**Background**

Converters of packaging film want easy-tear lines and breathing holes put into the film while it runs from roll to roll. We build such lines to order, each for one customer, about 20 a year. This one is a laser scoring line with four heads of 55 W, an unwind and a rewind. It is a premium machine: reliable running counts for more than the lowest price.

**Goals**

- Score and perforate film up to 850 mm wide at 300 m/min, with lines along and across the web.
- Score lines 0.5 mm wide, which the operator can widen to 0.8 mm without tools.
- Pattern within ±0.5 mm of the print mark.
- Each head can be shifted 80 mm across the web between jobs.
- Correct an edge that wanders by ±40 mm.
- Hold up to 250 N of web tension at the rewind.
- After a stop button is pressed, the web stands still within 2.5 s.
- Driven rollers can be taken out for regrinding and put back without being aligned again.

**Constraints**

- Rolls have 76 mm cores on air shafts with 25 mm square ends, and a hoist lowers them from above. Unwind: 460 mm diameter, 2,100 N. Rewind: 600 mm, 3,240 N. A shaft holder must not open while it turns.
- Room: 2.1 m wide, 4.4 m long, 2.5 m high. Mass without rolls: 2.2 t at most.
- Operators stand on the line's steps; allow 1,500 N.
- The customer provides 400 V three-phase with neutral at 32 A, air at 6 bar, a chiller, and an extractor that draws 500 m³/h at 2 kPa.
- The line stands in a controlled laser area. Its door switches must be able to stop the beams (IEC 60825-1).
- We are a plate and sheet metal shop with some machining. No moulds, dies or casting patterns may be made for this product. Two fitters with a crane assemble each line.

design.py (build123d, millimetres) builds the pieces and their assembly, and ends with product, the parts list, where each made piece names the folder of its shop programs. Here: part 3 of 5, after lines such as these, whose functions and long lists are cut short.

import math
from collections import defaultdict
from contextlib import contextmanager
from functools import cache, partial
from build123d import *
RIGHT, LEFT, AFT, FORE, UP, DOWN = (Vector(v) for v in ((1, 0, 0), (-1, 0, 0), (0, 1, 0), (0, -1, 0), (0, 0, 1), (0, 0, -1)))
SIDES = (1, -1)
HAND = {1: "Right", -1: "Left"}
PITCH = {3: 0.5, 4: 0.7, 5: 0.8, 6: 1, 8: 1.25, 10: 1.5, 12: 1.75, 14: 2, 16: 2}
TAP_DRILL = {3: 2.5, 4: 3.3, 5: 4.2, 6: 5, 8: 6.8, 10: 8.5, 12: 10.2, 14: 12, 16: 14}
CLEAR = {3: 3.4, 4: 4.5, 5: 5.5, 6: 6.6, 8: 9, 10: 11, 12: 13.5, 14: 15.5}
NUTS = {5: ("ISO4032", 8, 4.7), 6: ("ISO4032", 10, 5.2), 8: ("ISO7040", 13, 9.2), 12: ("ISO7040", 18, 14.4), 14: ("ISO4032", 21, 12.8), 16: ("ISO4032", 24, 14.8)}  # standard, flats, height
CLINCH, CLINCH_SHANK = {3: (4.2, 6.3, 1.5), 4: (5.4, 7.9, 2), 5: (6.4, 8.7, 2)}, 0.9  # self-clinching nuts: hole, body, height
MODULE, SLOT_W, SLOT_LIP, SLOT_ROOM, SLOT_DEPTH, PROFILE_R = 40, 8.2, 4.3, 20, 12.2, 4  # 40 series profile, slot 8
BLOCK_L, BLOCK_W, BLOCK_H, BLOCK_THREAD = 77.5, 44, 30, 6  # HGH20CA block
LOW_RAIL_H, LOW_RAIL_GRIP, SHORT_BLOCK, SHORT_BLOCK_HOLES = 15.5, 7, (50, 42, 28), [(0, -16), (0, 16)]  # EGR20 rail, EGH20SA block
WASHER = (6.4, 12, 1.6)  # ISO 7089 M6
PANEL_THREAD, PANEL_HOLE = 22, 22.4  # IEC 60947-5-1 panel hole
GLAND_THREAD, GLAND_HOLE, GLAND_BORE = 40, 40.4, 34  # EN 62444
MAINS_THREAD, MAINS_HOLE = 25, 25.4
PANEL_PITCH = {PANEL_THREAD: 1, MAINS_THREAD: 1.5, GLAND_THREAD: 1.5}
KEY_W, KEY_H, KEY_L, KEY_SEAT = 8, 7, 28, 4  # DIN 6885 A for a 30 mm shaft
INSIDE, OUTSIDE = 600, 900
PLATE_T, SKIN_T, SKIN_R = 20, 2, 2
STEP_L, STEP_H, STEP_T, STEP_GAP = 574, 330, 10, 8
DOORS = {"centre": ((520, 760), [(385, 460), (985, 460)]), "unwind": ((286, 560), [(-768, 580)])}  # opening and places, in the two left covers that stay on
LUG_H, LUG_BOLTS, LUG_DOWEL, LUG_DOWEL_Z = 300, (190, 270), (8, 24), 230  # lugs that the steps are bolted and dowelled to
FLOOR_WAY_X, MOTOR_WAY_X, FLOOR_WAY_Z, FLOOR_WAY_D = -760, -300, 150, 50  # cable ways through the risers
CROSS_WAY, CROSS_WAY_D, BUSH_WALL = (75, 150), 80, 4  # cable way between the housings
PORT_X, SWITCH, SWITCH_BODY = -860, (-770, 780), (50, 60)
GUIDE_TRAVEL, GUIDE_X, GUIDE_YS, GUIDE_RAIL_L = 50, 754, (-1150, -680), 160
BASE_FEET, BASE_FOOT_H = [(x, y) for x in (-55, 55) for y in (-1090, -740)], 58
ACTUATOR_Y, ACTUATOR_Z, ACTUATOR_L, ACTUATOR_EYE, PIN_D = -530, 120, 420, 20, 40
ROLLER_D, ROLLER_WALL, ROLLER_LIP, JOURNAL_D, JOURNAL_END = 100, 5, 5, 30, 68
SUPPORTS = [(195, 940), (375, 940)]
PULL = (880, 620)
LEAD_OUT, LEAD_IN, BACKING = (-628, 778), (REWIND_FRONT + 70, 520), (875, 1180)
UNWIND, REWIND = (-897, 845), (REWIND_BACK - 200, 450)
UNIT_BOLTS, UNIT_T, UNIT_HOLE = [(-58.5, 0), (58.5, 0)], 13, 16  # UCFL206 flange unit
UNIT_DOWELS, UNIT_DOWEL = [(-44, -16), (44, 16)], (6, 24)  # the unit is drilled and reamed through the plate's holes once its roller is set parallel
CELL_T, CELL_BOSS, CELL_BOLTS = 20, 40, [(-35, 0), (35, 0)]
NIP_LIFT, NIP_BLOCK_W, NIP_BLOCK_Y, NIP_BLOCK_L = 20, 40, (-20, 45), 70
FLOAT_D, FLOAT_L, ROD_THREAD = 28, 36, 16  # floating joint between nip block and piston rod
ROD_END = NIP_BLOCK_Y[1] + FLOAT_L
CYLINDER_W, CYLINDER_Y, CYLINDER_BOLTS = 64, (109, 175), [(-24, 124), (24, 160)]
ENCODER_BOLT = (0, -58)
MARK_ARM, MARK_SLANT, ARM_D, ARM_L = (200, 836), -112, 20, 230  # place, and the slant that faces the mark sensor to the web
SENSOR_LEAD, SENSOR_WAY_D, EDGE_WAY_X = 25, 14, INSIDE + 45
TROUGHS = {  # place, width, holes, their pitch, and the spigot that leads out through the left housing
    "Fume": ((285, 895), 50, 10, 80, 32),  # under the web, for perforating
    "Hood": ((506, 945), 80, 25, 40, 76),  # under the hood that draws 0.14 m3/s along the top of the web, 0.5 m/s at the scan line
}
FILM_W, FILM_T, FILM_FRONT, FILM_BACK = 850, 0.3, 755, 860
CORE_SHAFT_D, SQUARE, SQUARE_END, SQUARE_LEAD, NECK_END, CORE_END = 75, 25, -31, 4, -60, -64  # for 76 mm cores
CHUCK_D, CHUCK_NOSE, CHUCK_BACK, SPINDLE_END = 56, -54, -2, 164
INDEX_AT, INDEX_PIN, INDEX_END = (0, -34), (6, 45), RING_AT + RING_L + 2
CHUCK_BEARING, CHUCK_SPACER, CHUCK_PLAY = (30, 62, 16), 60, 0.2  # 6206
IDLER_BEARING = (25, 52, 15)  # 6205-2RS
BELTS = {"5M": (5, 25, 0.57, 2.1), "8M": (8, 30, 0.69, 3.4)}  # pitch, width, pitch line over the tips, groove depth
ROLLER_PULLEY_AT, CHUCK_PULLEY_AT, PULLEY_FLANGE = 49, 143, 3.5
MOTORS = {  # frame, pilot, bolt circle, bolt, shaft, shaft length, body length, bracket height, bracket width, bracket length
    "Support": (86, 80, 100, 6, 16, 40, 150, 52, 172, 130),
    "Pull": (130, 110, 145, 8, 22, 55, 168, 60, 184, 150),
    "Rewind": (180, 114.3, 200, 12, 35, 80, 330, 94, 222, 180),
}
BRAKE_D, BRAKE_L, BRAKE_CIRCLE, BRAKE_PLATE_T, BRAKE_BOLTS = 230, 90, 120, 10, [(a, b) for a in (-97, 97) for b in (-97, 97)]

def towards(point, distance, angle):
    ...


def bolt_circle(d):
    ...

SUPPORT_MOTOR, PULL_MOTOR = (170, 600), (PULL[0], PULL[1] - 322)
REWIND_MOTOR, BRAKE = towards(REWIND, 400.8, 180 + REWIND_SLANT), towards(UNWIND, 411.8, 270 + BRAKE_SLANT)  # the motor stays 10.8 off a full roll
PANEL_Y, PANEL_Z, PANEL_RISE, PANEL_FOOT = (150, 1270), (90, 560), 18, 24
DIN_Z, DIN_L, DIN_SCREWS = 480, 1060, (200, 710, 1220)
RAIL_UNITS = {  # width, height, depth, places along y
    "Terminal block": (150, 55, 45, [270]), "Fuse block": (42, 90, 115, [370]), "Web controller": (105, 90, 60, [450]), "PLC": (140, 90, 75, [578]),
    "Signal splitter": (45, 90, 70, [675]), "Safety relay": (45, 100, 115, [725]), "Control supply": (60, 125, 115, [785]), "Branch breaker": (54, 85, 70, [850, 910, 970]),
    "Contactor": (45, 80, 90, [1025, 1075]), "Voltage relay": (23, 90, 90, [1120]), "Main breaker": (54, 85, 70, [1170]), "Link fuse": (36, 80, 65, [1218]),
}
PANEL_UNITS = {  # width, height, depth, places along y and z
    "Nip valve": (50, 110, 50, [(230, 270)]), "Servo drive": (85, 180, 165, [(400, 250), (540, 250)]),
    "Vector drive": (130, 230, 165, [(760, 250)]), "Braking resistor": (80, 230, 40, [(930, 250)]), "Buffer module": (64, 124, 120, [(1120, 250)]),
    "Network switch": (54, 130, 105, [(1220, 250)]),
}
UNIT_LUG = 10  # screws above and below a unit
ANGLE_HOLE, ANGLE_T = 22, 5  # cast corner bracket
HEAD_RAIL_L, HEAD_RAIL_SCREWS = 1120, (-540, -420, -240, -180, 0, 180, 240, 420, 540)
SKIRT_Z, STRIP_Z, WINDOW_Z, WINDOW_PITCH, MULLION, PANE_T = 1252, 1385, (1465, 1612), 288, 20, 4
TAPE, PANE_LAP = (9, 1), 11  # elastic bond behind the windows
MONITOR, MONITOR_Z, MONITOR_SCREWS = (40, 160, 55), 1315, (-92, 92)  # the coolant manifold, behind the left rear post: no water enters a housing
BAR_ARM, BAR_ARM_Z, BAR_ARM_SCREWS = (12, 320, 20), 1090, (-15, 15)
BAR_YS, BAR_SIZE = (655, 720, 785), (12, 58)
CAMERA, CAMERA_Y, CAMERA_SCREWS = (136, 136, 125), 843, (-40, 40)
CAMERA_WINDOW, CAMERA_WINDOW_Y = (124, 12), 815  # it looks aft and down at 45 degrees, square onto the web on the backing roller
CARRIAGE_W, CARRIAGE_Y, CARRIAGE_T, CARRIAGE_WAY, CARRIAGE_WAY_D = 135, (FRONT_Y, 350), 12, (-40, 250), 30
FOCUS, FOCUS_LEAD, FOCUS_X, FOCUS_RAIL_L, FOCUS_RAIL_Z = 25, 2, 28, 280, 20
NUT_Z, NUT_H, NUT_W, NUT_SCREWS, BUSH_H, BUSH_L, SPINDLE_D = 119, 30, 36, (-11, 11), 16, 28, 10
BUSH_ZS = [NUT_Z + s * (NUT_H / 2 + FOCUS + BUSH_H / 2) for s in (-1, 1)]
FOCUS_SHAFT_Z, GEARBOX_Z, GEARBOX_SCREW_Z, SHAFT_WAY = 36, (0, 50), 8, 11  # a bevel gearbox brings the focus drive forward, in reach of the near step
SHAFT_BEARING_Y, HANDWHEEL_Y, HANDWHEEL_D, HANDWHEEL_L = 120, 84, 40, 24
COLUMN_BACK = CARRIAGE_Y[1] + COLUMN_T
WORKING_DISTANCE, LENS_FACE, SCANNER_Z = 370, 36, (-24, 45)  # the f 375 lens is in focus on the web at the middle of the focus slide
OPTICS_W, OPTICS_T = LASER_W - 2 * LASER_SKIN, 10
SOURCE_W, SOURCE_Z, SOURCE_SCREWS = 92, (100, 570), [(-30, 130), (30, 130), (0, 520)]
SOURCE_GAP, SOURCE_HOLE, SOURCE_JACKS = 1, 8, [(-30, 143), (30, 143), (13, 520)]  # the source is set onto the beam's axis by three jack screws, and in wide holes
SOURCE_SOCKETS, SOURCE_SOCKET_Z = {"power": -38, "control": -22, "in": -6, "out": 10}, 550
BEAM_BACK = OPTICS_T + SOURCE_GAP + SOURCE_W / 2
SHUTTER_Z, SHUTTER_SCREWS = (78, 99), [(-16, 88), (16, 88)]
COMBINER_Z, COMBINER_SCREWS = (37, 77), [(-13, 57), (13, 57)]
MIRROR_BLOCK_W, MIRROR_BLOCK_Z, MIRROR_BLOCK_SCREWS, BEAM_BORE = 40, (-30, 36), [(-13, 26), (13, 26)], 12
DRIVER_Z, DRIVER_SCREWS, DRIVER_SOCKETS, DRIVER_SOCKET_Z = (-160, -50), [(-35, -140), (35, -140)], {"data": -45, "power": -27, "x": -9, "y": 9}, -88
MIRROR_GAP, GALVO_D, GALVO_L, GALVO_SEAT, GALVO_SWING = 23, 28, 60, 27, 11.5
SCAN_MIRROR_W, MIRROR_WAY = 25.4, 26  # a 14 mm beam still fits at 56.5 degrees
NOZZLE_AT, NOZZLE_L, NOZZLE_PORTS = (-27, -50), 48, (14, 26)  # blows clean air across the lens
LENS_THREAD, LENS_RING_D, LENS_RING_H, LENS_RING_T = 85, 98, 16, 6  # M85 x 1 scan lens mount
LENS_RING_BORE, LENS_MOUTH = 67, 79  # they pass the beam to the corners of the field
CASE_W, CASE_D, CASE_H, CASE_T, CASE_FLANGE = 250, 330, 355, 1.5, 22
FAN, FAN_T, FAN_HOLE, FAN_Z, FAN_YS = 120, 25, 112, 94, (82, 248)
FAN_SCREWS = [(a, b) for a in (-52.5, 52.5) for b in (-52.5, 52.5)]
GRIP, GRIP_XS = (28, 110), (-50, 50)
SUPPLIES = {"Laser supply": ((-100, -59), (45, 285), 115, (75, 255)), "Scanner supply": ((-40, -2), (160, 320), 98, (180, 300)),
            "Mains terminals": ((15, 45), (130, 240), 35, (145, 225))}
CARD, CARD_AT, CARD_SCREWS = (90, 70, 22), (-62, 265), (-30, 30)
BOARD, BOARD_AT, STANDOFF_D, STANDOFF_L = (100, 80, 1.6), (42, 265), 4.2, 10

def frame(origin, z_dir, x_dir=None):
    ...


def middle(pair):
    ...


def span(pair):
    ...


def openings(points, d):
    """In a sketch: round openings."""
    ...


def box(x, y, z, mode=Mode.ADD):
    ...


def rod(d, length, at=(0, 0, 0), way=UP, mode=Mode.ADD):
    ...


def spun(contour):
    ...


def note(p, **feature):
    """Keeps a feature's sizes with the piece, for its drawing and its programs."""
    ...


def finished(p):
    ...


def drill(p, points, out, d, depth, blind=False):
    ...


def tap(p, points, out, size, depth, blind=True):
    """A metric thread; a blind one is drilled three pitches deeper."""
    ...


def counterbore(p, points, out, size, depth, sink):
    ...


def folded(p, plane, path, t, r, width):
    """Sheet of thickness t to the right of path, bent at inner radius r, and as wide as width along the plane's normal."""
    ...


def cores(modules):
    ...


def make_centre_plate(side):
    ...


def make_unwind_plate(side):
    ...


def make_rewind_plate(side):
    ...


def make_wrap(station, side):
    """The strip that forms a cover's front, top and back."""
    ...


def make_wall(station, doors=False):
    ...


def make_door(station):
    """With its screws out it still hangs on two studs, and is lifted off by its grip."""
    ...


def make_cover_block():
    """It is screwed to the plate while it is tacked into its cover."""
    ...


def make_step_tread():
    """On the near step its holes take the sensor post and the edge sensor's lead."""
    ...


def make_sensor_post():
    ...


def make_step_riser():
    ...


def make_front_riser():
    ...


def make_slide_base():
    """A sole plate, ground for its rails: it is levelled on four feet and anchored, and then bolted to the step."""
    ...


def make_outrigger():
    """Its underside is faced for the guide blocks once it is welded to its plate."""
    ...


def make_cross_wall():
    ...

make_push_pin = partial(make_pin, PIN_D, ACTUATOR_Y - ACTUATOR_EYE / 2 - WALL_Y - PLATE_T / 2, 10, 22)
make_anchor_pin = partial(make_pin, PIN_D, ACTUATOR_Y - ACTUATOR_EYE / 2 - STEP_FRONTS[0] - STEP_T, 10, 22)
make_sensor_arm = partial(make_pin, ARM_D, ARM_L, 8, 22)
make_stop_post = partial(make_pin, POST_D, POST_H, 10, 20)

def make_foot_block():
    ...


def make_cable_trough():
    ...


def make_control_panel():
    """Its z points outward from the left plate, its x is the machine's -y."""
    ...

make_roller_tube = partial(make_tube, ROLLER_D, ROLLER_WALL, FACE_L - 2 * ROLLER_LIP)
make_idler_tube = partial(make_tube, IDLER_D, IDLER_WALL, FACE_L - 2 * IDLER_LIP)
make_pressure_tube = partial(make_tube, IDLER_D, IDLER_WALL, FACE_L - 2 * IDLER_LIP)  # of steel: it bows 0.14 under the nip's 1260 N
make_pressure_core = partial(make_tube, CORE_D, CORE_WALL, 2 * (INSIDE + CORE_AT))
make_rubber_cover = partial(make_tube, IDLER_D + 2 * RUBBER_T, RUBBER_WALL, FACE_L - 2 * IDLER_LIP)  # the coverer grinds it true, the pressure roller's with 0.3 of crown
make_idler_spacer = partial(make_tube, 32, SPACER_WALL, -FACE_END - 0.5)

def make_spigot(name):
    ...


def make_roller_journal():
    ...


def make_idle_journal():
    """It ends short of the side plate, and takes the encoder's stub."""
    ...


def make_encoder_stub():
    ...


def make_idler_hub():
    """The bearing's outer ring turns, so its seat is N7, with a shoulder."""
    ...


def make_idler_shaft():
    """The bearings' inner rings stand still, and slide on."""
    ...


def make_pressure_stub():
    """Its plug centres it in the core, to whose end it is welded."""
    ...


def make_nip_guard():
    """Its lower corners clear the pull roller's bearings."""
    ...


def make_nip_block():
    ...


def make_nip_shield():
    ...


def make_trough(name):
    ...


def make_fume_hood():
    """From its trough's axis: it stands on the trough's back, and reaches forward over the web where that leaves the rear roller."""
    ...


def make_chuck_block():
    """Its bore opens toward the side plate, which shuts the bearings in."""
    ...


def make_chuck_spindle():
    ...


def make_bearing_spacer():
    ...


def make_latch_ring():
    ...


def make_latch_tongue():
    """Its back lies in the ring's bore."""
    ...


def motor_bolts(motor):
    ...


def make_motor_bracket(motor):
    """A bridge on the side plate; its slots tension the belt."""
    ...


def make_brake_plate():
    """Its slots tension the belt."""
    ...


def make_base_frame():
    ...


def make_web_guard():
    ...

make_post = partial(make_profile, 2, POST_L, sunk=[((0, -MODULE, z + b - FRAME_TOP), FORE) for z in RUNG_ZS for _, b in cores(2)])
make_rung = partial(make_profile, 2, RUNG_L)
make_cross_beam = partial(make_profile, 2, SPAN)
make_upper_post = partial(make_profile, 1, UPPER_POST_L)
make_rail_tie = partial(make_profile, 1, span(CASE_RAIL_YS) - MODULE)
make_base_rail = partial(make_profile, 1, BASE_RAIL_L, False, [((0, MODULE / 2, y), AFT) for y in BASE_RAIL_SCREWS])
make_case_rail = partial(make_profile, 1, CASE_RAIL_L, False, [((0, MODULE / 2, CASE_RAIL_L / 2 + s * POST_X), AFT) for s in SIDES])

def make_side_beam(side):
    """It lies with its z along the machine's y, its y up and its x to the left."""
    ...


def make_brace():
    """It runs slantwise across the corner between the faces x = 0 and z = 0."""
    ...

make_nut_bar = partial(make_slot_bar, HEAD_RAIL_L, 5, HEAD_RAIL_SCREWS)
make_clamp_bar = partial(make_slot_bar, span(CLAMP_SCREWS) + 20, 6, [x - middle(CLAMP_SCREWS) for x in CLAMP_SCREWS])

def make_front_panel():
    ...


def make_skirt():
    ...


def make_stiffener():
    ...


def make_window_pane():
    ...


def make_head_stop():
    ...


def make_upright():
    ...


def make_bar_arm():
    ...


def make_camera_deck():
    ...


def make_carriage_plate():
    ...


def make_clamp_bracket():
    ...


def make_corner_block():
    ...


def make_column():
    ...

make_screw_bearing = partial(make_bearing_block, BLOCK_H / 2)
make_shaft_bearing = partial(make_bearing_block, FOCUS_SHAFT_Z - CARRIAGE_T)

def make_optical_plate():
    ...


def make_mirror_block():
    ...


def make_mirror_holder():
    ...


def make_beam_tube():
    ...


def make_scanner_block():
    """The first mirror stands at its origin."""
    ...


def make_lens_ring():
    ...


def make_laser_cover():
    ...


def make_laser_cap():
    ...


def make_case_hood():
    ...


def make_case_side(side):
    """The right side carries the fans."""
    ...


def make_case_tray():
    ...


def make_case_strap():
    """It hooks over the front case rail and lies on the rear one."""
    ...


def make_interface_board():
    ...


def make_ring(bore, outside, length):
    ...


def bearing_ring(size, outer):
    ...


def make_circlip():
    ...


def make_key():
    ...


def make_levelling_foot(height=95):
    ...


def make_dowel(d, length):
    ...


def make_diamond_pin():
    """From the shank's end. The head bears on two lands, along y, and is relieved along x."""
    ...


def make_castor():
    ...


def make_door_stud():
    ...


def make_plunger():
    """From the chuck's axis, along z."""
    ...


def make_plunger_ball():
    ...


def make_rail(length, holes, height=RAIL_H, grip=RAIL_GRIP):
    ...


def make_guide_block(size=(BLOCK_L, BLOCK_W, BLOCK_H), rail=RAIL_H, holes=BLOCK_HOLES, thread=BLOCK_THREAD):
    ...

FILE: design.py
def actuator_eye(x):
    rod(32, ACTUATOR_EYE, (x, -ACTUATOR_EYE / 2, 0), AFT)
    rod(10.2, ACTUATOR_EYE, (x, -ACTUATOR_EYE / 2, 0), AFT, Mode.SUBTRACT)


def make_actuator_case():
    with BuildPart() as p:
        rod(46, 300, (-90, 0, 0), LEFT)
        box((-395, -355), (-26, 26), (-26, 90))
        rod(50, 130, (-355, 0, 62), RIGHT)
        box((8 - ACTUATOR_L, -395), (-ACTUATOR_EYE / 2, ACTUATOR_EYE / 2), (-12, 12))
        actuator_eye(-ACTUATOR_L)
        rod(20.1, 260, (-90, 0, 0), LEFT, Mode.SUBTRACT)
    return finished(p)


def make_actuator_rod():
    with BuildPart() as p:
        rod(19.98, 280, (-10, 0, 0), LEFT)
        actuator_eye(0)
    return finished(p)


def make_flange_unit():
    """Against the plate's inner face."""
    with BuildPart() as p:
        with BuildSketch():
            Circle(40)
            with Locations(*UNIT_BOLTS):
                Circle(15.5)
            Polygon((65, 14), (16.8, 36.3), (-16.8, 36.3), (-65, 14), (-65, -14), (-16.8, -36.3), (16.8, -36.3), (65, -14), align=None)
            openings(UNIT_BOLTS, UNIT_HOLE)
            openings(UNIT_DOWELS, UNIT_DOWEL[0])
        extrude(amount=-UNIT_T)
        rod(76, 29, way=DOWN)
        rod(46.1, 29, way=DOWN, mode=Mode.SUBTRACT)
    return finished(p)


def make_bearing_insert():
    with BuildPart() as p:
        rod(46, 38, (0, 0, -2), DOWN)
        rod(JOURNAL_D, 40, way=DOWN, mode=Mode.SUBTRACT)
        tap(p, [(0, 23, -35)], AFT, 6, 9, blind=False)
    return finished(p)


def make_load_cell():
    with BuildPart() as p:
        rod(CELL_BOSS, PLATE_T)
        rod(90, CELL_T, (0, 0, PLATE_T))
        drill(p, [(0, 0, PLATE_T + CELL_T)], UP, CLEAR[10], PLATE_T + CELL_T)
        drill(p, [(*at, PLATE_T + CELL_T) for at in CELL_BOLTS], UP, CLEAR[6], CELL_T)
    return finished(p)


CYLINDER_AXIS = PLATE_T + CYLINDER_W / 2


def make_cylinder_barrel():
    with BuildPart() as p:
        with BuildSketch(Plane((0, CYLINDER_Y[0], CYLINDER_AXIS), z_dir=AFT)):
            RectangleRounded(CYLINDER_W, CYLINDER_W, 3)
        extrude(amount=span(CYLINDER_Y))
        rod(16.1, 12, (0, CYLINDER_Y[0], CYLINDER_AXIS), AFT, Mode.SUBTRACT)
        rod(40.1, 14 + NIP_LIFT, (0, CYLINDER_Y[0] + 12, CYLINDER_AXIS), AFT, Mode.SUBTRACT)
        counterbore(p, [(*at, PLATE_T + CYLINDER_W) for at in CYLINDER_BOLTS], UP, 6, CYLINDER_W, (11, 4))
    return finished(p)


def make_cylinder_rod():
    with BuildPart() as p:
        rod(12, ROD_THREAD, (0, ROD_END, CYLINDER_AXIS), FORE)
        rod(16, CYLINDER_Y[0] + 14 - ROD_END, (0, ROD_END, CYLINDER_AXIS), AFT)
        rod(40, 12, (0, CYLINDER_Y[0] + 14, CYLINDER_AXIS), AFT)
        note(p, kind="thread", male=True, d=12, pitch=PITCH[12], ends=((0, ROD_END, CYLINDER_AXIS), (0, ROD_END - ROD_THREAD, CYLINDER_AXIS)))
    return finished(p)


def make_floating_joint():
    with BuildPart() as p:
        rod(12, 20, way=DOWN)
        rod(FLOAT_D, FLOAT_L)
        note(p, kind="thread", male=True, d=12, pitch=PITCH[12], ends=((0, 0, 0), (0, 0, -20)))
        tap(p, [(0, 0, FLOAT_L)], UP, 12, ROD_THREAD + 2)
    return finished(p)


def make_encoder_body():
    with BuildPart() as p:
        rod(80, 30, (0, 0, PLATE_T + 2))
        box((-10, 10), (ENCODER_BOLT[1] - 10, -30), (PLATE_T, PLATE_T + 2.5))
        rod(46.1, 40, (0, 0, PLATE_T), mode=Mode.SUBTRACT)
        drill(p, [(*ENCODER_BOLT, PLATE_T + 2.5)], UP, CLEAR[6], 2.5)
    return finished(p)


def make_encoder_hub():
    with BuildPart() as p:
        rod(46, 41, (0, 0, PLATE_T + 3))
        rod(JOURNAL_D, 50, (0, 0, PLATE_T), mode=Mode.SUBTRACT)
        tap(p, [(23, 0, 58)], RIGHT, 6, 9, blind=False)
    return finished(p)


EDGE_SENSOR_Z, MARK_SENSOR_Z = (-100, -25), (-225, -190)  # the edge sensor stands slid back while the unwind is empty, and is set to each web's edge


def make_sensor(z, top, fork):
    with BuildPart() as p:
        box((-16, 16), (-18, top), z)
        if fork:
            box((-16, 16), (42, 66), (z[0], z[0] + 45), Mode.SUBTRACT)
        else:
            rod(22, 18, (-16, 36, middle(z)), LEFT)
        rod(ARM_D + 0.1, span(z), (0, 0, z[0]), mode=Mode.SUBTRACT)
        tap(p, [(0, -18, middle(z))], FORE, 6, 9, blind=False)
    return finished(p)

def make_air_shaft():
    end, neck, face = (INSIDE + z for z in (SQUARE_END, NECK_END, CORE_END))
    with BuildPart() as p:
        box((-SQUARE / 2, SQUARE / 2), (-SQUARE / 2, SQUARE / 2), (-end, end))
        chamfer(p.edges().filter_by(Axis.Z, reverse=True), SQUARE_LEAD)
        rod(CORE_SHAFT_D, 2 * face, (0, 0, -face))
        rod(36, 2 * neck, (0, 0, -neck))
        rod(CORE_SHAFT_D - 10, 2 * face - 80, (0, 0, 40 - face), mode=Mode.SUBTRACT)
        rod(6, CORE_SHAFT_D, (0, 0, face - 50), AFT, Mode.SUBTRACT)  # the valve
    return finished(p)


KEYS = {16: (5, 2), 22: (6, 2.5), 30: (KEY_W, KEY_H - KEY_SEAT), 35: (10, 3)}  # DIN 6885: width, and height over the shaft


def tip_radius(belt, teeth):
    return BELTS[belt][0] * teeth / math.tau - BELTS[belt][2]


def make_pulley(belt, teeth, bore):
    """About its middle plane; the small ones have flanges."""
    pitch, width, _, depth = BELTS[belt]
    r, (key, over) = tip_radius(belt, teeth), KEYS[bore]
    with BuildPart() as p:
        with BuildSketch():
            Circle(r)
            with PolarLocations(r - depth + 0.31 * pitch, teeth):
                Circle(0.31 * pitch, mode=Mode.SUBTRACT)
        extrude(amount=width / 2 + 1, both=True)
        for s in SIDES:
            if teeth < 40:
                rod(2 * r + 6, PULLEY_FLANGE - 1, (0, 0, s * (width / 2 + 1)), UP * s)
            elif r > 60:
                add(spun([(30, s * 8), (r - 14, s * 8), (r - 14, s * width), (30, s * width)]), mode=Mode.SUBTRACT)
        rod(bore, 2 * width, (0, 0, -width), mode=Mode.SUBTRACT)
        box((-key / 2 - 0.02, key / 2 + 0.02), (0, bore / 2 + over + 0.3), (-width, width), Mode.SUBTRACT)
        tap(p, [(r, 0, 0)], RIGHT, 5, r - bore / 2 + 1, blind=False)
    return finished(p)


def belt_loop(wheels, more):
    """The face inside a band round wheels (x, y, radius), given counterclockwise."""
    pairs = list(zip(wheels, wheels[1:] + wheels[:1]))
    normals = [math.degrees(math.atan2(b[1] - a[1], b[0] - a[0]) - math.acos((a[2] - b[2]) / math.dist(a[:2], b[:2]))) for a, b in pairs]
    edges = []
    for (a, b), leaves, arrives in zip(pairs, normals, normals[-1:] + normals):
        edges.append(Edge.make_three_point_arc(*(towards(a, a[2] + more, t) for t in (arrives, arrives + (leaves - arrives) % 360 / 2, leaves))))
        edges.append(Edge.make_line(towards(a, a[2] + more, leaves), towards(b, b[2] + more, leaves)))
    return Face(Wire(edges))


def make_belt(belt, side, wheels):
    """wheels: (place, teeth), from the first one's axis."""
    (y0, z0), pitch, width = wheels[0][0], *BELTS[belt][:2]
    circles = [(side * (y - y0), z - z0, tip_radius(belt, teeth)) for (y, z), teeth in wheels]
    with BuildPart() as p:
        extrude(belt_loop(circles, pitch / 3) - belt_loop(circles, 0), width / 2, both=True)  # the belt's back without its teeth
    return finished(p)


MOTOR_FLANGE = {"Support": 10, "Pull": 14, "Rewind": 20}


def make_motor_stator(motor):
    """Its flange lies on z = 0 and its shaft points to -z."""
    size, pilot, _, bolt, shaft, _, length, *_ = MOTORS[motor]
    flange = MOTOR_FLANGE[motor]
    with BuildPart() as p:
        with BuildSketch():
            RectangleRounded(size, size, 5)
        extrude(amount=flange)
        with BuildSketch(Plane.XY.offset(flange)) as body:
            Rectangle(size, size)
            chamfer(body.vertices(), 0.33 * size)
        extrude(amount=length - flange - 30)
        rod(0.8 * size, length)
        rod(pilot, 3, way=DOWN)
        rod(shaft + 0.1, length - 20, (0, 0, -3), mode=Mode.SUBTRACT)
        rod(0.56 * size + 1, 0.5 * length + 2, (0, 0, 24), mode=Mode.SUBTRACT)
        drill(p, [(a, b, flange) for a, b in motor_bolts(motor)], UP, CLEAR[bolt], flange)
    return finished(p)


def keyed_shaft(d, z, key_z):
    rod(d - 0.02, span(z), (0, 0, z[0]))
    box((-KEYS[d][0] / 2, KEYS[d][0] / 2), (0, d / 2 + KEYS[d][1]), key_z)


def make_motor_rotor(motor):
    size, _, _, _, shaft, reach, length, *_ = MOTORS[motor]
    with BuildPart() as p:
        keyed_shaft(shaft, (-reach, length - 25), (3 - reach, -9))
        rod(0.56 * size, 0.5 * length, (0, 0, 25))
    return finished(p)


def make_brake_stator():
    with BuildPart() as p:
        rod(BRAKE_D - 70, BRAKE_L)
        for z in range(14, BRAKE_L, 12):
            rod(BRAKE_D, 4, (0, 0, z))
        box((-20, 20), (-BRAKE_D / 2 - 1, -70), (26, 54))  # terminals
        rod(JOURNAL_D + 0.1, BRAKE_L, (0, 0, 8), mode=Mode.SUBTRACT)
        rod(111, 42, (0, 0, 29), mode=Mode.SUBTRACT)
        tap(p, [(a, b, 0) for a, b in bolt_circle(BRAKE_CIRCLE)], DOWN, 8, 14)
    return finished(p)


def make_brake_rotor():
    foot = PLATE_T + BRAKE_PLATE_T
    at = CHUCK_PULLEY_AT - foot
    with BuildPart() as p:
        keyed_shaft(JOURNAL_D, (10, SPINDLE_END - foot), (at - KEY_L / 2, at + KEY_L / 2))
        rod(110, 40, (0, 0, 30))
    return finished(p)


def make_din_rail():
    """TS 35 x 7.5, EN 60715."""
    with BuildPart() as p:
        box((-DIN_L / 2, DIN_L / 2), (-13.5, 13.5), (0, 7.5))
        box((-DIN_L / 2, DIN_L / 2), (-17.5, 17.5), (6.5, 7.5))
        box((-DIN_L / 2, DIN_L / 2), (-12.5, 12.5), (1, 7.5), Mode.SUBTRACT)
        drill(p, [(middle(PANEL_Y) - y, 0, 1) for y in DIN_SCREWS], UP, CLEAR[4], 1)
    return finished(p)


def make_rail_unit(name):
    w, h, depth, _ = RAIL_UNITS[name]
    with BuildPart() as p:
        box((-w / 2, w / 2), (-h / 2, h / 2), (3, depth - 14))
        box((-w / 2, w / 2), (-22.5, 22.5), (3, depth))
        box((-w, w), (-17, 17), (0, 7.5), Mode.SUBTRACT)
        box((-w, w), (-17.5, 17.5), (6.5, 7.5), Mode.SUBTRACT)
    return finished(p)


def make_panel_unit(name):
    w, h, depth, _ = PANEL_UNITS[name]
    with BuildPart() as p:
        box((-w / 2, w / 2), (-h / 2, h / 2), (0, depth))
        box((-w / 2, w / 2), (-h / 2 - 18, h / 2 + 18), (0, 3))
        if "drive" in name:
            with Locations((0, 0, 28)), GridLocations(10, 0, w // 10 - 1, 1):
                Box(6, h, 44, mode=Mode.SUBTRACT)
        drill(p, [(0, s * (h / 2 + UNIT_LUG), 3) for s in SIDES], UP, CLEAR[4], 3)
    return finished(p)


def make_coolant_monitor():
    """The chiller's two hoses plug into its side, and the heads' two into its top."""
    w, h, depth = MONITOR
    with BuildPart() as p:
        box((-w / 2, w / 2), (-h / 2, h / 2), (0, depth))
        box((-w / 2, w / 2), (MONITOR_SCREWS[0] - 8, MONITOR_SCREWS[1] + 8), (0, 3))
        for y in (-55, -25):
            rod(16, 20, (w / 2, y, depth / 2), RIGHT)
            rod(10, 20, (w / 2, y, depth / 2), RIGHT, Mode.SUBTRACT)
        drill(p, [(0, y, 3) for y in MONITOR_SCREWS], UP, CLEAR[6], 3)
    return finished(p)


def make_fitting(head, thread=PANEL_THREAD, behind=24, bore=0):
    """Something that sits in a panel hole; head is its contour (radius, height) before the panel."""
    end = -min(12, behind)
    tail = [(thread / 2 - 1.5, -behind), (thread / 2 - 1.5, end)] * (-behind < end)
    with BuildPart() as p:
        add(spun([(bore / 2, -behind), *tail, (thread / 2, end), (thread / 2, 0), *head, (bore / 2, head[-1][1])]))
        note(p, kind="thread", male=True, d=thread, pitch=PANEL_PITCH[thread], ends=((0, 0, 0), (0, 0, end)))
    return finished(p)


BUTTON_BACK = 45
make_stop_button = partial(make_fitting, [(15, 0), (15, 12), (11, 12), (11, 17), (20, 17), (20, 26), (16, 31), (8, 33)], behind=BUTTON_BACK + 1)
make_key_switch = partial(make_fitting, [(15, 0), (15, 8), (12, 12), (5, 12), (5, 10)], behind=BUTTON_BACK)
make_start_button = partial(make_fitting, [(15, 0), (15, 4), (12, 6), (10, 6), (10, 9)], behind=BUTTON_BACK)
make_gland = partial(make_fitting, [(17, 0), (17, 6), (14, 6), (14, 22)], MAINS_THREAD, 10, 14.4)
make_data_socket = partial(make_fitting, [(14, 0), (14, 4), (11, 4), (11, 12)])
make_bulkhead = partial(make_fitting, [(14, 0), (14, 6), (8, 6), (8, 22)], bore=8)
make_cable_gland = partial(make_fitting, [(24, 0), (24, 5), (22, 5), (22, 14)], GLAND_THREAD, 7, GLAND_BORE)  # without the insert that fills its bore round the cables
make_switch_handle = partial(make_fitting, [(32, 0), (32, 6), (24, 8), (22, 26)], behind=12)


def make_main_switch():
    """It screws onto its handle from behind the panel."""
    w, depth = SWITCH_BODY
    with BuildPart() as p:
        box((-w / 2, w / 2), (-w / 2, w / 2), (0, depth))
        rod(PANEL_THREAD, 12, mode=Mode.SUBTRACT)
        note(p, kind="thread", male=False, d=PANEL_THREAD, pitch=PANEL_PITCH[PANEL_THREAD], ends=((0, 0, 0), (0, 0, 12)))
    return finished(p)


def make_panel_nut(thread):
    with BuildPart() as p:
        with BuildSketch():
            RegularPolygon(thread / 2 + 3, 6, major_radius=False)
        extrude(amount=5)
        rod(thread, 5, mode=Mode.SUBTRACT)
        note(p, kind="thread", male=False, d=thread, pitch=PANEL_PITCH[thread], ends=((0, 0, 0), (0, 0, 5)))
    return finished(p)


def make_cable_bush(d, t):
    outer, bore = d / 2, d / 2 - BUSH_WALL
    with BuildPart() as p:
        add(spun([(bore, -3), (outer - 1, -3), (outer + 0.8, 0), (outer, 0), (outer, t), (outer + 4, t), (outer + 3, t + 3), (bore, t + 3)]))
    return finished(p)


def make_hex_nut(size):
    _, flats, height = NUTS[size]
    with BuildPart() as p:
        with BuildSketch():
            RegularPolygon(flats / 2, 6, major_radius=False)
            Circle(size / 2, mode=Mode.SUBTRACT)
        extrude(amount=height)
    return finished(p)


def make_clinch_nut(size):
    shank, body, height = CLINCH[size]
    with BuildPart() as p:
        add(spun([(size / 2, -CLINCH_SHANK), (shank / 2, -CLINCH_SHANK), (shank / 2, 0), (body / 2, 0), (body / 2, height), (size / 2, height)]))
    return finished(p)


def make_foam_tape():
    with BuildPart() as p:
        box((-2 * WINDOW_PITCH, 2 * WINDOW_PITCH), (0, TAPE[1]), (-TAPE[0] / 2, TAPE[0] / 2))
    return finished(p)


def make_slot_nut():
    """z = 0 is the profile's face, and x runs along the slot."""
    with BuildPart() as p:
        with BuildSketch(Plane.YZ):
            half = [(3.9, -2), (3.9, -SLOT_LIP), (7, -SLOT_LIP), (7, -9.5)]
            Polygon(*half[::-1], *[(-a, b) for a, b in half], align=None)
        extrude(amount=10, both=True)
        tap(p, [(0, 0, -2)], UP, 6, 7.5, blind=False)
    return finished(p)


def make_corner_bracket():
    with BuildPart() as p:
        with BuildSketch(Plane.XZ):
            Polygon((0, 0), (MODULE, 0), (MODULE, ANGLE_T), (ANGLE_T, MODULE), (0, MODULE), align=None)
        extrude(amount=18, both=True)
        box((ANGLE_T, MODULE), (-15, 15), (ANGLE_T, MODULE), Mode.SUBTRACT)
        drill(p, [(ANGLE_HOLE, 0, ANGLE_T)], UP, CLEAR[6], ANGLE_T)
        drill(p, [(ANGLE_T, 0, ANGLE_HOLE)], RIGHT, CLEAR[6], ANGLE_T)
    return finished(p)


def make_end_cap(modules):
    with BuildPart() as p:
        with BuildSketch():
            RectangleRounded(MODULE, modules * MODULE, PROFILE_R)
        extrude(amount=4)
        for at, more in zip(cores(modules), (0.04, -0.8)):
            rod(TAP_DRILL[8] + more, 10, (*at, 0), DOWN)
    return finished(p)


def make_static_bar():
    (w, h), lug = BAR_SIZE, INSIDE - BAR_ARM[0] / 2
    with BuildPart() as p:
        box((20 - INSIDE, INSIDE - 20), (-w / 2, w / 2), (0, h))
        box((-INSIDE, INSIDE), (-w / 2, w / 2), (0, 3))
        drill(p, [(s * lug, 0, 3) for s in SIDES], UP, CLEAR[4], 3)
    return finished(p)


def make_camera():
    with BuildPart() as p:
        with BuildSketch():
            RectangleRounded(*CAMERA[:2], 3)
        extrude(amount=CAMERA[2])
        with Locations(Pos(0, CAMERA_WINDOW_Y - CAMERA_Y, 0) * Rot(45, 0, 0)):
            Box(*CAMERA_WINDOW, CAMERA_WINDOW[1], mode=Mode.SUBTRACT)
        tap(p, [(a, BACKING[0] - CAMERA_Y, 0) for a in CAMERA_SCREWS], DOWN, 5, 10)
    return finished(p)


def make_film():
    """The stretch over the support rollers; the rest of the web and its two rolls are left out."""
    r = ROLLER_D / 2 + FILM_T
    front, back, top = SUPPORTS[0][0] - r, SUPPORTS[1][0] + r, SUPPORTS[0][1] + r
    with BuildPart() as p:
        folded(p, Plane.YZ.offset(-FILM_W / 2), [(front, FILM_FRONT), (front, top), (back, top), (back, FILM_BACK)], FILM_T, ROLLER_D / 2, FILM_W)
    return finished(p)


def make_lead_screw():
    low, high = BUSH_ZS[0] + BUSH_H / 2, BUSH_ZS[1] - BUSH_H / 2 - 0.3
    with BuildPart() as p:
        rod(SPINDLE_D - 0.05, BUSH_ZS[1] + BUSH_H / 2 - GEARBOX_Z[1] - 1, (0, 0, GEARBOX_Z[1] + 1))
        rod(12, high - low, (0, 0, low))
    return finished(p)


def make_lead_nut():
    with BuildPart() as p:
        box((-NUT_W / 2, NUT_W / 2), (2 - BLOCK_H / 2, BLOCK_H / 2), (-NUT_H / 2, NUT_H / 2))
        rod(12.1, NUT_H, (0, 0, -NUT_H / 2), mode=Mode.SUBTRACT)
        tap(p, [(a, BLOCK_H / 2, 0) for a in NUT_SCREWS], AFT, 5, 14)
    return finished(p)


def make_handwheel():
    r = HANDWHEEL_D / 2
    with BuildPart() as p:
        add(spun([(SPINDLE_D / 2, 0), (11, 0), (11, 10), (r, 10), (r, HANDWHEEL_L - 2), (r - 2, HANDWHEEL_L), (0, HANDWHEEL_L), (0, 18), (SPINDLE_D / 2, 18)]))
        tap(p, [(0, 11, 5)], AFT, 6, 7, blind=False)
    return finished(p)


GEARBOX_SET_Z = GEARBOX_Z[1] + 6.5
MITRE = [(0, 6), (5.9, 6), (9.9, 10)]  # a mitre gear, from where the axes meet; it is drawn without teeth


def make_gearbox():
    """About the focus screw's axis, as are its two shafts."""
    with BuildPart() as p:
        box((-NUT_W / 2, NUT_W / 2), (-BLOCK_H / 2, BLOCK_H / 2 - 2), GEARBOX_Z)
        box((-10.2, 10.2), (-10.2, 10.2), (FOCUS_SHAFT_Z - 10.2, FOCUS_SHAFT_Z + 10.2), Mode.SUBTRACT)
        rod(SPINDLE_D + 0.05, BLOCK_H, (0, 0, FOCUS_SHAFT_Z), FORE, Mode.SUBTRACT)
        rod(14.1, BLOCK_H, (0, 0, FOCUS_SHAFT_Z), mode=Mode.SUBTRACT)
        tap(p, [(a, -BLOCK_H / 2, GEARBOX_SCREW_Z) for a in NUT_SCREWS], FORE, 5, 10)
    return finished(p)


def make_gearbox_input():
    r, end = (SPINDLE_D - 0.05) / 2, COLUMN_BACK + BLOCK_H / 2 - HANDWHEEL_Y + 17
    with BuildPart() as p:
        with Locations(frame((0, 0, FOCUS_SHAFT_Z), FORE)):
            add(spun([*MITRE, (r, MITRE[-1][1]), (r, end), (0, end)]))
    return finished(p)


def make_gearbox_output():
    gear, top, end = [(r, FOCUS_SHAFT_Z + z) for r, z in MITRE], GEARBOX_Z[1] + 0.5, BUSH_ZS[0] - BUSH_H / 2 - 1
    with BuildPart() as p:
        add(spun([*gear, (7, gear[-1][1]), (7, top), (11, top), (11, end), (SPINDLE_D / 2, end), (SPINDLE_D / 2, top), (0, top)]))
        tap(p, [(11, 0, GEARBOX_SET_Z)], RIGHT, 6, 7, blind=False)
    return finished(p)


def make_source():
    foot = OPTICS_T + SOURCE_GAP
    with BuildPart() as p:
        with BuildSketch(Plane.XY.offset(SOURCE_Z[0])):
            with Locations((0, BEAM_BACK)):
                RectangleRounded(SOURCE_W, SOURCE_W, 3)
        extrude(amount=span(SOURCE_Z))
        with Locations((0, foot + SOURCE_W, middle(SOURCE_Z))), GridLocations(12, 0, 7, 1):
            Box(6, 16, span(SOURCE_Z) - 60, mode=Mode.SUBTRACT)
        for x in SOURCE_SOCKETS.values():
            rod(13, foot, (x, foot, SOURCE_SOCKET_Z), FORE)
        rod(BEAM_BORE, 10, (0, BEAM_BACK, SOURCE_Z[0]), mode=Mode.SUBTRACT)
        tap(p, [(x, foot, z) for x, z in SOURCE_SCREWS], FORE, 6, 15)
    return finished(p)


def make_beam_unit(x, z, screws, pointer=False):
    """A unit that stands in the beam between source and mirror."""
    with BuildPart() as p:
        box(x, (OPTICS_T, BEAM_BACK + 20), z)
        rod(BEAM_BORE, span(z), (0, BEAM_BACK, z[0]), mode=Mode.SUBTRACT)
        if pointer:
            rod(14, 28, (x[1], BEAM_BACK, middle(z)), RIGHT)
        tap(p, [(a, OPTICS_T, b) for a, b in screws], FORE, 4, 10)
    return finished(p)


make_shutter = partial(make_beam_unit, (-52, 25), SHUTTER_Z, SHUTTER_SCREWS)
make_combiner = partial(make_beam_unit, (-MIRROR_BLOCK_W / 2, MIRROR_BLOCK_W / 2), COMBINER_Z, COMBINER_SCREWS, True)


def make_galvo_driver():
    with BuildPart() as p:
        box((-55, 55), (OPTICS_T, BEAM_BACK + 12), DRIVER_Z)
        for x in DRIVER_SOCKETS.values():
            rod(13, OPTICS_T, (x, OPTICS_T, DRIVER_SOCKET_Z), FORE)
        tap(p, [(x, OPTICS_T, z) for x, z in DRIVER_SCREWS], FORE, 4, 10)
    return finished(p)


def make_disc(d, t):
    with BuildPart() as p:
        rod(d, t)
    return finished(p)


def make_galvo_stator():
    with BuildPart() as p:
        rod(GALVO_D - 0.04, GALVO_L - 16)
        rod(GALVO_D + 4, 16, (0, 0, GALVO_L - 16))
        rod(5.06, 6, mode=Mode.SUBTRACT)
        rod(12.6, 36, (0, 0, 6), mode=Mode.SUBTRACT)
    return finished(p)


def make_galvo_rotor(reach, length):
    with BuildPart() as p:
        rod(5, reach - length / 2 + 7, (0, 0, length / 2 - reach))
        rod(12, 35, (0, 0, 6.5))
        box((-SCAN_MIRROR_W / 2, SCAN_MIRROR_W / 2), (-1, 1), (-reach - length / 2, length / 2 - reach))
    return finished(p)


def make_scan_lens():
    neck = LENS_RING_H - 7
    with BuildPart() as p:
        add(spun([(0, neck + 3), (LENS_MOUTH / 2, neck + 6), (LENS_MOUTH / 2, neck), (LENS_THREAD / 2, neck), (LENS_THREAD / 2, LENS_RING_H),
                  (52, LENS_RING_H), (52, LENS_FACE + 4), (46, LENS_FACE + 4), (46, LENS_FACE), (0, LENS_FACE)]))
        note(p, kind="thread", male=True, d=LENS_THREAD, pitch=1, ends=((0, 0, neck), (0, 0, LENS_RING_H)))
    return finished(p)


def make_lens_nozzle():
    """It hangs from the scanner block, and its jet points at the lens."""
    with BuildPart() as p:
        rod(5, 6)
        rod(12, NOZZLE_L, way=DOWN)
        rod(6, 14, (0, 0, 4 - NOZZLE_L), (MIRROR_GAP - NOZZLE_AT[0], -NOZZLE_AT[1], 0))
        note(p, kind="thread", male=True, d=5, pitch=PITCH[5], ends=((0, 0, 0), (0, 0, 6)))
    return finished(p)


def make_fan():
    with BuildPart() as p:
        with BuildSketch():
            RectangleRounded(FAN, FAN, 6)
            Circle(FAN_HOLE / 2 + 2, mode=Mode.SUBTRACT)
        extrude(amount=-FAN_T)
        with BuildSketch():
            for r in (50, 41, 32):
                Circle(r)
                Circle(r - 2, mode=Mode.SUBTRACT)
            Rectangle(FAN - 2, 3)
            Rectangle(3, FAN - 2)
        extrude(amount=-2)
        rod(42, FAN_T - 2, way=DOWN)
        with Locations(*[Rot(0, 0, k * 360 / 7) * Pos(37, 0, -13) * Rot(28, 0, 0) for k in range(7)]):
            Box(36, 30, 1.5)
        tap(p, [(a, b, 0) for a, b in FAN_SCREWS], UP, 4, FAN_T, blind=False)
    return finished(p)


def make_grip(sheet=CASE_T):
    (w, length), wall = GRIP, 1.5
    with BuildPart() as p:
        with BuildSketch():
            RectangleRounded(w + 8, length + 8, 6)
        extrude(amount=1.2)
        with BuildSketch():
            RectangleRounded(w - 0.2, length - 0.2, 4)
        extrude(amount=-20)
        with BuildSketch(Plane.XZ):
            Polygon((-w / 2 + 0.1, -6), (w / 2 - 0.1, -6), (w / 2 + 0.5, -sheet), (-w / 2 - 0.5, -sheet), align=None)
        extrude(amount=15, both=True)
        box((wall - w / 2, w / 2 - wall), (4 - length / 2, length / 2 - 4), (wall - 20, 2), Mode.SUBTRACT)
    return finished(p)


def make_supply(name):
    x, y, h, screws = SUPPLIES[name]
    with BuildPart() as p:
        box(x, y, (SKIN_T, SKIN_T + h))
        if "supply" in name:
            with Locations(*[(x[1], y[0] + 20 + k * 14, SKIN_T + h / 2) for k in range(8)]):
                Box(4, 6, h - 30, mode=Mode.SUBTRACT)
        tap(p, [(middle(x), at, SKIN_T) for at in screws], DOWN, 4, 8)
    return finished(p)


def make_marking_card():
    with BuildPart() as p:
        box((-CARD[0] / 2, CARD[0] / 2), (-CARD[1] / 2, CARD[1] / 2), (0, CARD[2]))
        tap(p, [(a, 0, 0) for a in CARD_SCREWS], DOWN, 4, 8)
    return finished(p)


def make_standoff():
    with BuildPart() as p:
        rod(STANDOFF_D, STANDOFF_L)
        rod(3, STANDOFF_L, mode=Mode.SUBTRACT)
    return finished(p)


# ================================================================ Parts list
WHITE, BRIGHT, BLACK, ANODISED = "#f4f4f4 paint", "aluminium", "#17171a paint", "black anodised"
S235, DC01, ALUMINIUM, EXTRUSION = "mild steel S235", "steel DC01", "aluminium 6061-T6", "aluminium 6063-T6"
STATIONS = ("centre", "unwind", "rewind")
MADE = {  # function, material, finish
    **{f"{HAND[s]} {station} plate": (partial(make, s), S235, WHITE) for station, make in zip(STATIONS, (make_centre_plate, make_unwind_plate, make_rewind_plate)) for s in SIDES},
    **{f"{HAND[s]} {station} cover": (partial(make_wrap, station, s), DC01, WHITE) for station in STATIONS for s in SIDES},
    **{f"{station.title()} cover wall": (partial(make_wall, station), DC01, WHITE) for station in STATIONS},
    **{f"{station.title()} door wall": (partial(make_wall, station, True), DC01, WHITE) for station in DOORS},
    **{f"{station.title()} door": (partial(make_door, station), DC01, WHITE) for station in DOORS},
    **{f"{motor} motor bracket": (partial(make_motor_bracket, motor), S235, "grey paint") for motor in MOTORS},
    **{f"{HAND[s]} side beam": (partial(make_side_beam, s), EXTRUSION, BRIGHT) for s in SIDES},
    "Step tread": (make_step_tread, S235, WHITE),
    "Step riser": (make_step_riser, S235, WHITE),
    "Front riser": (make_front_riser, S235, WHITE),
    "Slide base": (make_slide_base, S235, WHITE),
    "Outrigger": (make_outrigger, S235, WHITE),
    "Cross wall": (make_cross_wall, S235, WHITE),
    "Stop post": (make_stop_post, S235, "zinc steel"),
    "Push pin": (make_push_pin, S235, WHITE),
    "Anchor pin": (make_anchor_pin, S235, WHITE),
    "Foot block": (make_foot_block, S235, WHITE),
    "Cover block": (make_cover_block, S235, WHITE),
    "Brake plate": (make_brake_plate, S235, "grey paint"),
    "Cable trough": (make_cable_trough, DC01, WHITE),
    "Control panel": (make_control_panel, "galvanised steel DX51D", "zinc steel"),
    "Roller tube": (make_roller_tube, S235, "chrome"),
    "Roller journal": (make_roller_journal, "structural steel S355", "chrome"),
    "Idle journal": (make_idle_journal, "structural steel S355", "chrome"),
    "Encoder stub": (make_encoder_stub, "steel C45", "blackened steel"),
    "Idler tube": (make_idler_tube, ALUMINIUM, "chrome"),
    "Idler hub": (make_idler_hub, ALUMINIUM, BRIGHT),
    "Idler shaft": (make_idler_shaft, "steel C45", "zinc steel"),
    "Idler spacer": (make_idler_spacer, ALUMINIUM, BRIGHT),
    "Rubber cover": (make_rubber_cover, "rubber EPDM", "black rubber"),
    "Pressure tube": (make_pressure_tube, S235, "steel"),
    "Pressure core": (make_pressure_core, S235, "zinc steel"),
    "Pressure stub": (make_pressure_stub, "structural steel S355", "zinc steel"),
    "Nip guard": (make_nip_guard, ALUMINIUM, BRIGHT),
    "Nip block": (make_nip_block, "brass C360", "brass"),
    "Nip shield": (make_nip_shield, DC01, WHITE),
    "Fume trough": (partial(make_trough, "Fume"), EXTRUSION, ANODISED),
    "Hood trough": (partial(make_trough, "Hood"), EXTRUSION, BRIGHT),
    "Fume hood": (make_fume_hood, "aluminium 5052-H32", BRIGHT),
    **{f"{name} spigot": (partial(make_spigot, name), EXTRUSION, BRIGHT) for name in TROUGHS},
    "Sensor arm": (make_sensor_arm, ALUMINIUM, BRIGHT),
    "Chuck block": (make_chuck_block, ALUMINIUM, BRIGHT),
    "Chuck spindle": (make_chuck_spindle, "alloy steel 42CrMo4", "zinc steel"),
    "Bearing spacer": (make_bearing_spacer, ALUMINIUM, BRIGHT),
    "Latch ring": (make_latch_ring, "steel C45", "zinc steel"),
    "Latch tongue": (make_latch_tongue, "steel C45", "blackened steel"),
    "Base frame": (make_base_frame, ALUMINIUM, WHITE),
    "Web guard": (make_web_guard, ALUMINIUM, BRIGHT),
    "Base rail": (make_base_rail, EXTRUSION, BRIGHT),
    "Post": (make_post, EXTRUSION, BRIGHT),
    "Rung": (make_rung, EXTRUSION, BRIGHT),
    "Cross beam": (make_cross_beam, EXTRUSION, BRIGHT),
    "Brace": (make_brace, ALUMINIUM, BRIGHT),
    "Upper post": (make_upper_post, EXTRUSION, BRIGHT),
    "Case rail": (make_case_rail, EXTRUSION, BRIGHT),
    "Rail tie": (make_rail_tie, EXTRUSION, BRIGHT),
    "Nut bar": (make_nut_bar, S235, "zinc steel"),
    "Clamp bar": (make_clamp_bar, S235, "zinc steel"),
    "Front panel": (make_front_panel, DC01, WHITE),
    "Skirt": (make_skirt, DC01, "#5e5e60 paint"),
    "Stiffener": (make_stiffener, S235, "#5e5e60 paint"),  # each takes the colour of its sheet
    "Window pane": (make_window_pane, "acrylic", "#2a2a2c plastic"),
    "Head stop": (make_head_stop, ALUMINIUM, BRIGHT),
    "Upright": (make_upright, ALUMINIUM, "#4c4c4f paint"),
    "Bar arm": (make_bar_arm, ALUMINIUM, BRIGHT),
    "Camera deck": (make_camera_deck, ALUMINIUM, BRIGHT),
    "Carriage plate": (make_carriage_plate, ALUMINIUM, "#3a3a3d paint"),
    "Clamp bracket": (make_clamp_bracket, ALUMINIUM, BRIGHT),
    "Corner block": (make_corner_block, ALUMINIUM, BRIGHT),
    "Column": (make_column, ALUMINIUM, BRIGHT),
    "Screw bearing": (make_screw_bearing, "brass C360", "brass"),
    "Shaft bearing": (make_shaft_bearing, "brass C360", BLACK),
    "Optical plate": (make_optical_plate, ALUMINIUM, BRIGHT),
    "Mirror block": (make_mirror_block, ALUMINIUM, ANODISED),
    "Mirror holder": (make_mirror_holder, ALUMINIUM, ANODISED),
    "Beam tube": (make_beam_tube, ALUMINIUM, ANODISED),
    "Scanner block": (make_scanner_block, ALUMINIUM, ANODISED),
    "Lens ring": (make_lens_ring, ALUMINIUM, ANODISED),
    "Laser cover": (make_laser_cover, "aluminium 5052-H32", "#b3151b paint"),
    "Laser cap": (make_laser_cap, ALUMINIUM, BRIGHT),
    "Case hood": (make_case_hood, DC01, WHITE),
    "Case fan side": (partial(make_case_side, 1), DC01, WHITE),
    "Case vent side": (partial(make_case_side, -1), DC01, WHITE),
    "Case tray": (make_case_tray, DC01, WHITE),
    "Case strap": (make_case_strap, DC01, WHITE),
    "Interface board": (make_interface_board, "FR4", "green"),
    "Sensor post": (make_sensor_post, ALUMINIUM, BRIGHT),
}

GUIDE, SHORT_GUIDE = "linear guide size 20: HGR20 profile rail with HGH20CA block", "linear guide size 20: EGR20 profile rail with EGH20SA block"

MOTOR_NAMES = {"Support": "AC servo motor 1 kW 400 V, 3.2 N m, 3000 rpm, with 17-bit encoder", "Pull": "AC servo motor 2 kW 400 V, 6.4 N m, 3000 rpm, with 17-bit encoder",
               "Rewind": "vector motor 5.5 kW 400 V, 35 N m at 1500 rpm, to 3000 rpm, with encoder and 40 N m holding brake"}
MOTOR_GRAMS = {"Support": 3900, "Pull": 8200, "Rewind": 36000}
PULLEYS = {"Support pinion": ("5M", 20, 16), "Support pulley": ("5M", 60, 30), "Pull pinion": ("5M", 24, 22), "Pull pulley": ("5M", 72, 30),
           "Rewind pinion": ("8M", 24, 35), "Rewind pulley": ("8M", 64, 30), "Brake pinion": ("8M", 22, 30), "Brake pulley": ("8M", 32, 30)}  # 73 N m at the unwind: 316 N on a full roll
BELT_LENGTHS = {"Support belt": 1135, "Pull belt": 890, "Rewind belt": 1160, "Brake belt": 1040}
BUSHES = {"Cable bush": (CROSS_WAY_D, PLATE_T), "Sensor bush": (SENSOR_WAY_D, PLATE_T), "Riser bush": (FLOOR_WAY_D, STEP_T), "Carriage bush": (CARRIAGE_WAY_D, CARRIAGE_T),
          "Tread bush": (SENSOR_WAY_D, STEP_T)}
BELT_RUNS = {  # belt, side, wheels
    "Support belt": ("5M", 1, [(SUPPORT_MOTOR, 20), (SUPPORTS[1], 60), (SUPPORTS[0], 60)]), "Pull belt": ("5M", 1, [(PULL_MOTOR, 24), (PULL, 72)]),
    "Rewind belt": ("8M", -1, [(REWIND_MOTOR, 24), (REWIND, 64)]), "Brake belt": ("8M", -1, [(BRAKE, 22), (UNWIND, 32)]),
}
ACTUATOR = "ball screw linear actuator 24 V 60 W, 1500 N, 100 mm stroke, with encoder and limit switches"
CYLINDER = "block air cylinder with cross mounting holes, 40 mm bore, 22 mm stroke, 6 bar, with reed position sensors"
GALVO = "galvanometer motor 15 V 20 W, 0.03 N m, with optical position encoder and mirror for 14 mm aperture"
LEAD_SCREW = "lead screw Tr12x2, self-locking, with block nut"
GEARBOX, PLUNGER = "miniature bevel gearbox 1:1, 2 N m, with long input shaft and hollow output, 10 mm", "spring ball plunger M8, 20 N, with thread lock"
FLANGE_UNIT, ENCODER = "flange bearing unit UCFL206, sealed", "hollow-shaft rotary encoder 24 V, 2500 pulses, 30 mm bore"
POWDER_BRAKE = "magnetic powder brake 24 V 50 W, 50 N m, for 750 W of slip in forced air"
SWITCHGEAR = {  # name, grams
    "Terminal block": ("terminal strip, 24 ways with earth terminals", 300), "Web controller": ("tension and edge guide controller 24 V, with 4 A brake output and stop multiplier, separately fed 4 A actuator output and web-break contact", 450),
    "Fuse block": ("electronic circuit breaker 24 V, 8 channels of 1 to 6 A", 170), "Buffer module": ("capacitor buffer module 24 V, 250 J", 740),
    "PLC": ("PLC 24 V with Ethernet and drive bus", 500), "Signal splitter": ("isolated encoder and print-mark splitter 24 V", 200),
    "Safety relay": ("two-channel safety relay 24 V with instant and delayed contacts and monitored reset", 350), "Control supply": ("power supply 400 V to 24 V 20 A, 480 W", 1300),
    "Contactor": ("contactor 3-pole 400 V 32 A, 24 V coil", 400), "Voltage relay": ("three-phase undervoltage relay 400 V", 130),
    "Main breaker": ("circuit breaker 3-pole 400 V 32 A", 380), "Branch breaker": ("circuit breaker 3-pole 400 V 16 A", 380),
    "Nip valve": ("5/2 solenoid valve 24 V, spring return, with filter regulator and purge outlet, G1/4", 450),
    "Servo drive": ("servo drive 400 V 2 kW, 18 A peak, with built-in braking resistor, DC link terminals and safe torque off", 2500),
    "Vector drive": ("vector drive 400 V 7.5 kW, 26 A peak, with braking chopper, DC link terminals, brake output and safe torque off", 4200),
    "Link fuse": ("fuse holder 2-pole 1000 V DC with 16 A gR fuses", 130), "Network switch": ("gigabit Ethernet switch 24 V, 8 ports, four with 15 W PoE", 650),
    "Braking resistor": ("aluminium-cased braking resistor 75 ohm, 500 W, 8 kW for 3 s, with thermal switch", 1100),
}
BOUGHT = {  # function, what is ordered, finish, grams
    **{f"{m} motor": (partial(make_motor_stator, m), MOTOR_NAMES[m], BLACK, 0.75 * MOTOR_GRAMS[m]) for m in MOTORS},
    **{f"{m} motor rotor": (partial(make_motor_rotor, m), MOTOR_NAMES[m], "steel", 0.25 * MOTOR_GRAMS[m]) for m in MOTORS},
    **{name: (partial(make_pulley, belt, teeth, bore), f"timing pulley HTD {belt}, {teeth} teeth, {bore} mm bore with keyway", BRIGHT if belt == "5M" else "steel", None)
       for name, (belt, teeth, bore) in PULLEYS.items()},
    **{name: (partial(make_belt, *run), f"toothed belt HTD {BELT_LENGTHS[name]}-{run[0]}, {BELTS[run[0]][1]} mm wide", "black rubber", 150) for name, run in BELT_RUNS.items()},
    **{name: (partial(make_rail_unit if name in RAIL_UNITS else make_panel_unit, name), what, "grey plastic", grams) for name, (what, grams) in SWITCHGEAR.items()},
    **{name: (partial(make_cable_bush, d, t), f"snap-in rubber cable grommet for a hole of {d} mm in {t} mm plate", "black rubber", d // 3) for name, (d, t) in BUSHES.items()},
    **{f"Hex nut M{size}": (partial(make_hex_nut, size), f"{standard} M{size}", "zinc steel", None) for size, (standard, *_) in NUTS.items()},
    **{f"Clinch nut M{size}": (partial(make_clinch_nut, size), f"CLINCH M{size}", None, None) for size in CLINCH},
    **{f"Dowel {d}x{length}": (partial(make_dowel, d, length), f"ISO2338 {d}x{length}", None, None) for d, length in (LUG_DOWEL, UNIT_DOWEL, INDEX_PIN)},
    "Diamond pin": (make_diamond_pin, "diamond locating pin, hardened steel, shank 6 f7 x 18 tapped M4, head 5.94 x 12 with 1 mm lands", "steel", 5),
    "Washer M6": (partial(make_ring, *WASHER), "ISO7089 M6", None, None),
    "Idler bearing inner": (bearing_ring(IDLER_BEARING, False), "BEARING 6205", None, None),
    "Idler bearing outer": (bearing_ring(IDLER_BEARING, True), "BEARING 6205", None, None),
    "Chuck bearing inner": (bearing_ring(CHUCK_BEARING, False), "sealed ball bearing 6206-2RS, 30 x 62 x 16", "steel", 60),
    "Chuck bearing outer": (bearing_ring(CHUCK_BEARING, True), "sealed ball bearing 6206-2RS, 30 x 62 x 16", "steel", 140),
    "Circlip": (make_circlip, "circlip DIN 471 30 x 1.5", "blackened steel", 3),
    "Key": (make_key, "parallel key DIN 6885 A 8 x 7 x 28", "steel", 11),
    "Levelling foot": (make_levelling_foot, "levelling foot M16 x 80", "zinc steel", 300),
    "Base foot": (partial(make_levelling_foot, BASE_FOOT_H), "levelling foot M16 x 45", "zinc steel", 240),
    "Cover castor": (make_castor, "ball castor 20 mm with M6 stud, 150 N", "zinc steel", 35),
    "Door stud": (make_door_stud, "self-clinching keyhole stud for 2 mm sheet", "zinc steel", 1.2),
    "Door grip": (partial(make_grip, SKIN_T), "snap-in recessed grip 110 x 28 for 2 mm sheet", "black plastic", 18),
    "Ring plunger": (make_plunger, PLUNGER, "blackened steel", 3),
    "Ring plunger ball": (make_plunger_ball, PLUNGER, "steel", 0.4),
    "Floating joint": (make_floating_joint, "floating joint M12 for air cylinders, 1 mm and 5 degrees", "blackened steel", 160),
    "Coolant monitor": (make_coolant_monitor, "coolant manifold with flow, level and temperature switches 24 V, for 10 mm hose", "grey plastic", 900),
    "Stand rail": (partial(make_rail, GUIDE_RAIL_L, 3, LOW_RAIL_H, LOW_RAIL_GRIP), SHORT_GUIDE, "steel", 350),
    "Stand block": (partial(make_guide_block, SHORT_BLOCK, LOW_RAIL_H, SHORT_BLOCK_HOLES, 7), SHORT_GUIDE, "#2b2b2e paint", 150),
    "Head rail": (partial(make_rail, HEAD_RAIL_L, 19), GUIDE, "steel", 2470),
    "Focus rail": (partial(make_rail, FOCUS_RAIL_L, 5), GUIDE, "steel", 620),
    "Guide block": (make_guide_block, GUIDE, "#2b2b2e paint", 300),
    "Edge actuator": (make_actuator_case, ACTUATOR, BLACK, 2300),
    "Edge actuator rod": (make_actuator_rod, ACTUATOR, "chrome", 500),
    "Flange bearing": (make_flange_unit, FLANGE_UNIT, BLACK, 620),
    "Flange bearing insert": (make_bearing_insert, FLANGE_UNIT, "steel", 310),
    "Load cell": (make_load_cell, "flange load cell 500 N, 10 V bridge", "steel", 900),
    "Nip cylinder": (make_cylinder_barrel, CYLINDER, BRIGHT, 480),
    "Nip cylinder rod": (make_cylinder_rod, CYLINDER, "chrome", 140),
    "Line encoder": (make_encoder_body, ENCODER, BLACK, 280),
    "Line encoder hub": (make_encoder_hub, ENCODER, "steel", 120),
    "Edge sensor": (partial(make_sensor, EDGE_SENSOR_Z, 88, True), "ultrasonic edge sensor 24 V with rod clamp", BLACK, 260),
    "Mark sensor": (partial(make_sensor, MARK_SENSOR_Z, 56, False), "RGB print-mark sensor 24 V with rod clamp", BLACK, 140),
    "Air shaft": (make_air_shaft, "air-expanding winding shaft for 76 mm cores, 25 mm square ends", "chrome", 12500),
    "Powder brake": (make_brake_stator, POWDER_BRAKE, "grey paint", 10500),
    "Powder brake rotor": (make_brake_rotor, POWDER_BRAKE, "steel", 3500),
    "DIN rail": (make_din_rail, "DIN rail TS 35 x 7.5", "zinc steel", 350),
    "Mains gland": (make_gland, "cable gland M25 x 1.5 for the 400 V 32 A supply cable", "black plastic", 15),
    "Mains nut": (partial(make_panel_nut, MAINS_THREAD), "panel nut M25 x 1.5", "zinc steel", 10),
    "Data socket": (make_data_socket, "keyed panel socket for the computer's Ethernet lead", "black plastic", 20),
    "Interlock socket": (make_data_socket, "keyed 4-pole panel socket 24 V 4 A for the remote interlock, IEC 60825-1", "black plastic", 20),
    "Bulkhead fitting": (make_bulkhead, "bulkhead push-in fitting for 10 mm hose", "brass", 60),
    "Panel nut": (partial(make_panel_nut, PANEL_THREAD), "panel nut M22 x 1", "zinc steel", 8),
    "Cable gland": (make_cable_gland, "cable gland M40 x 1.5 with multi-hole insert and strain relief", "black plastic", 30),
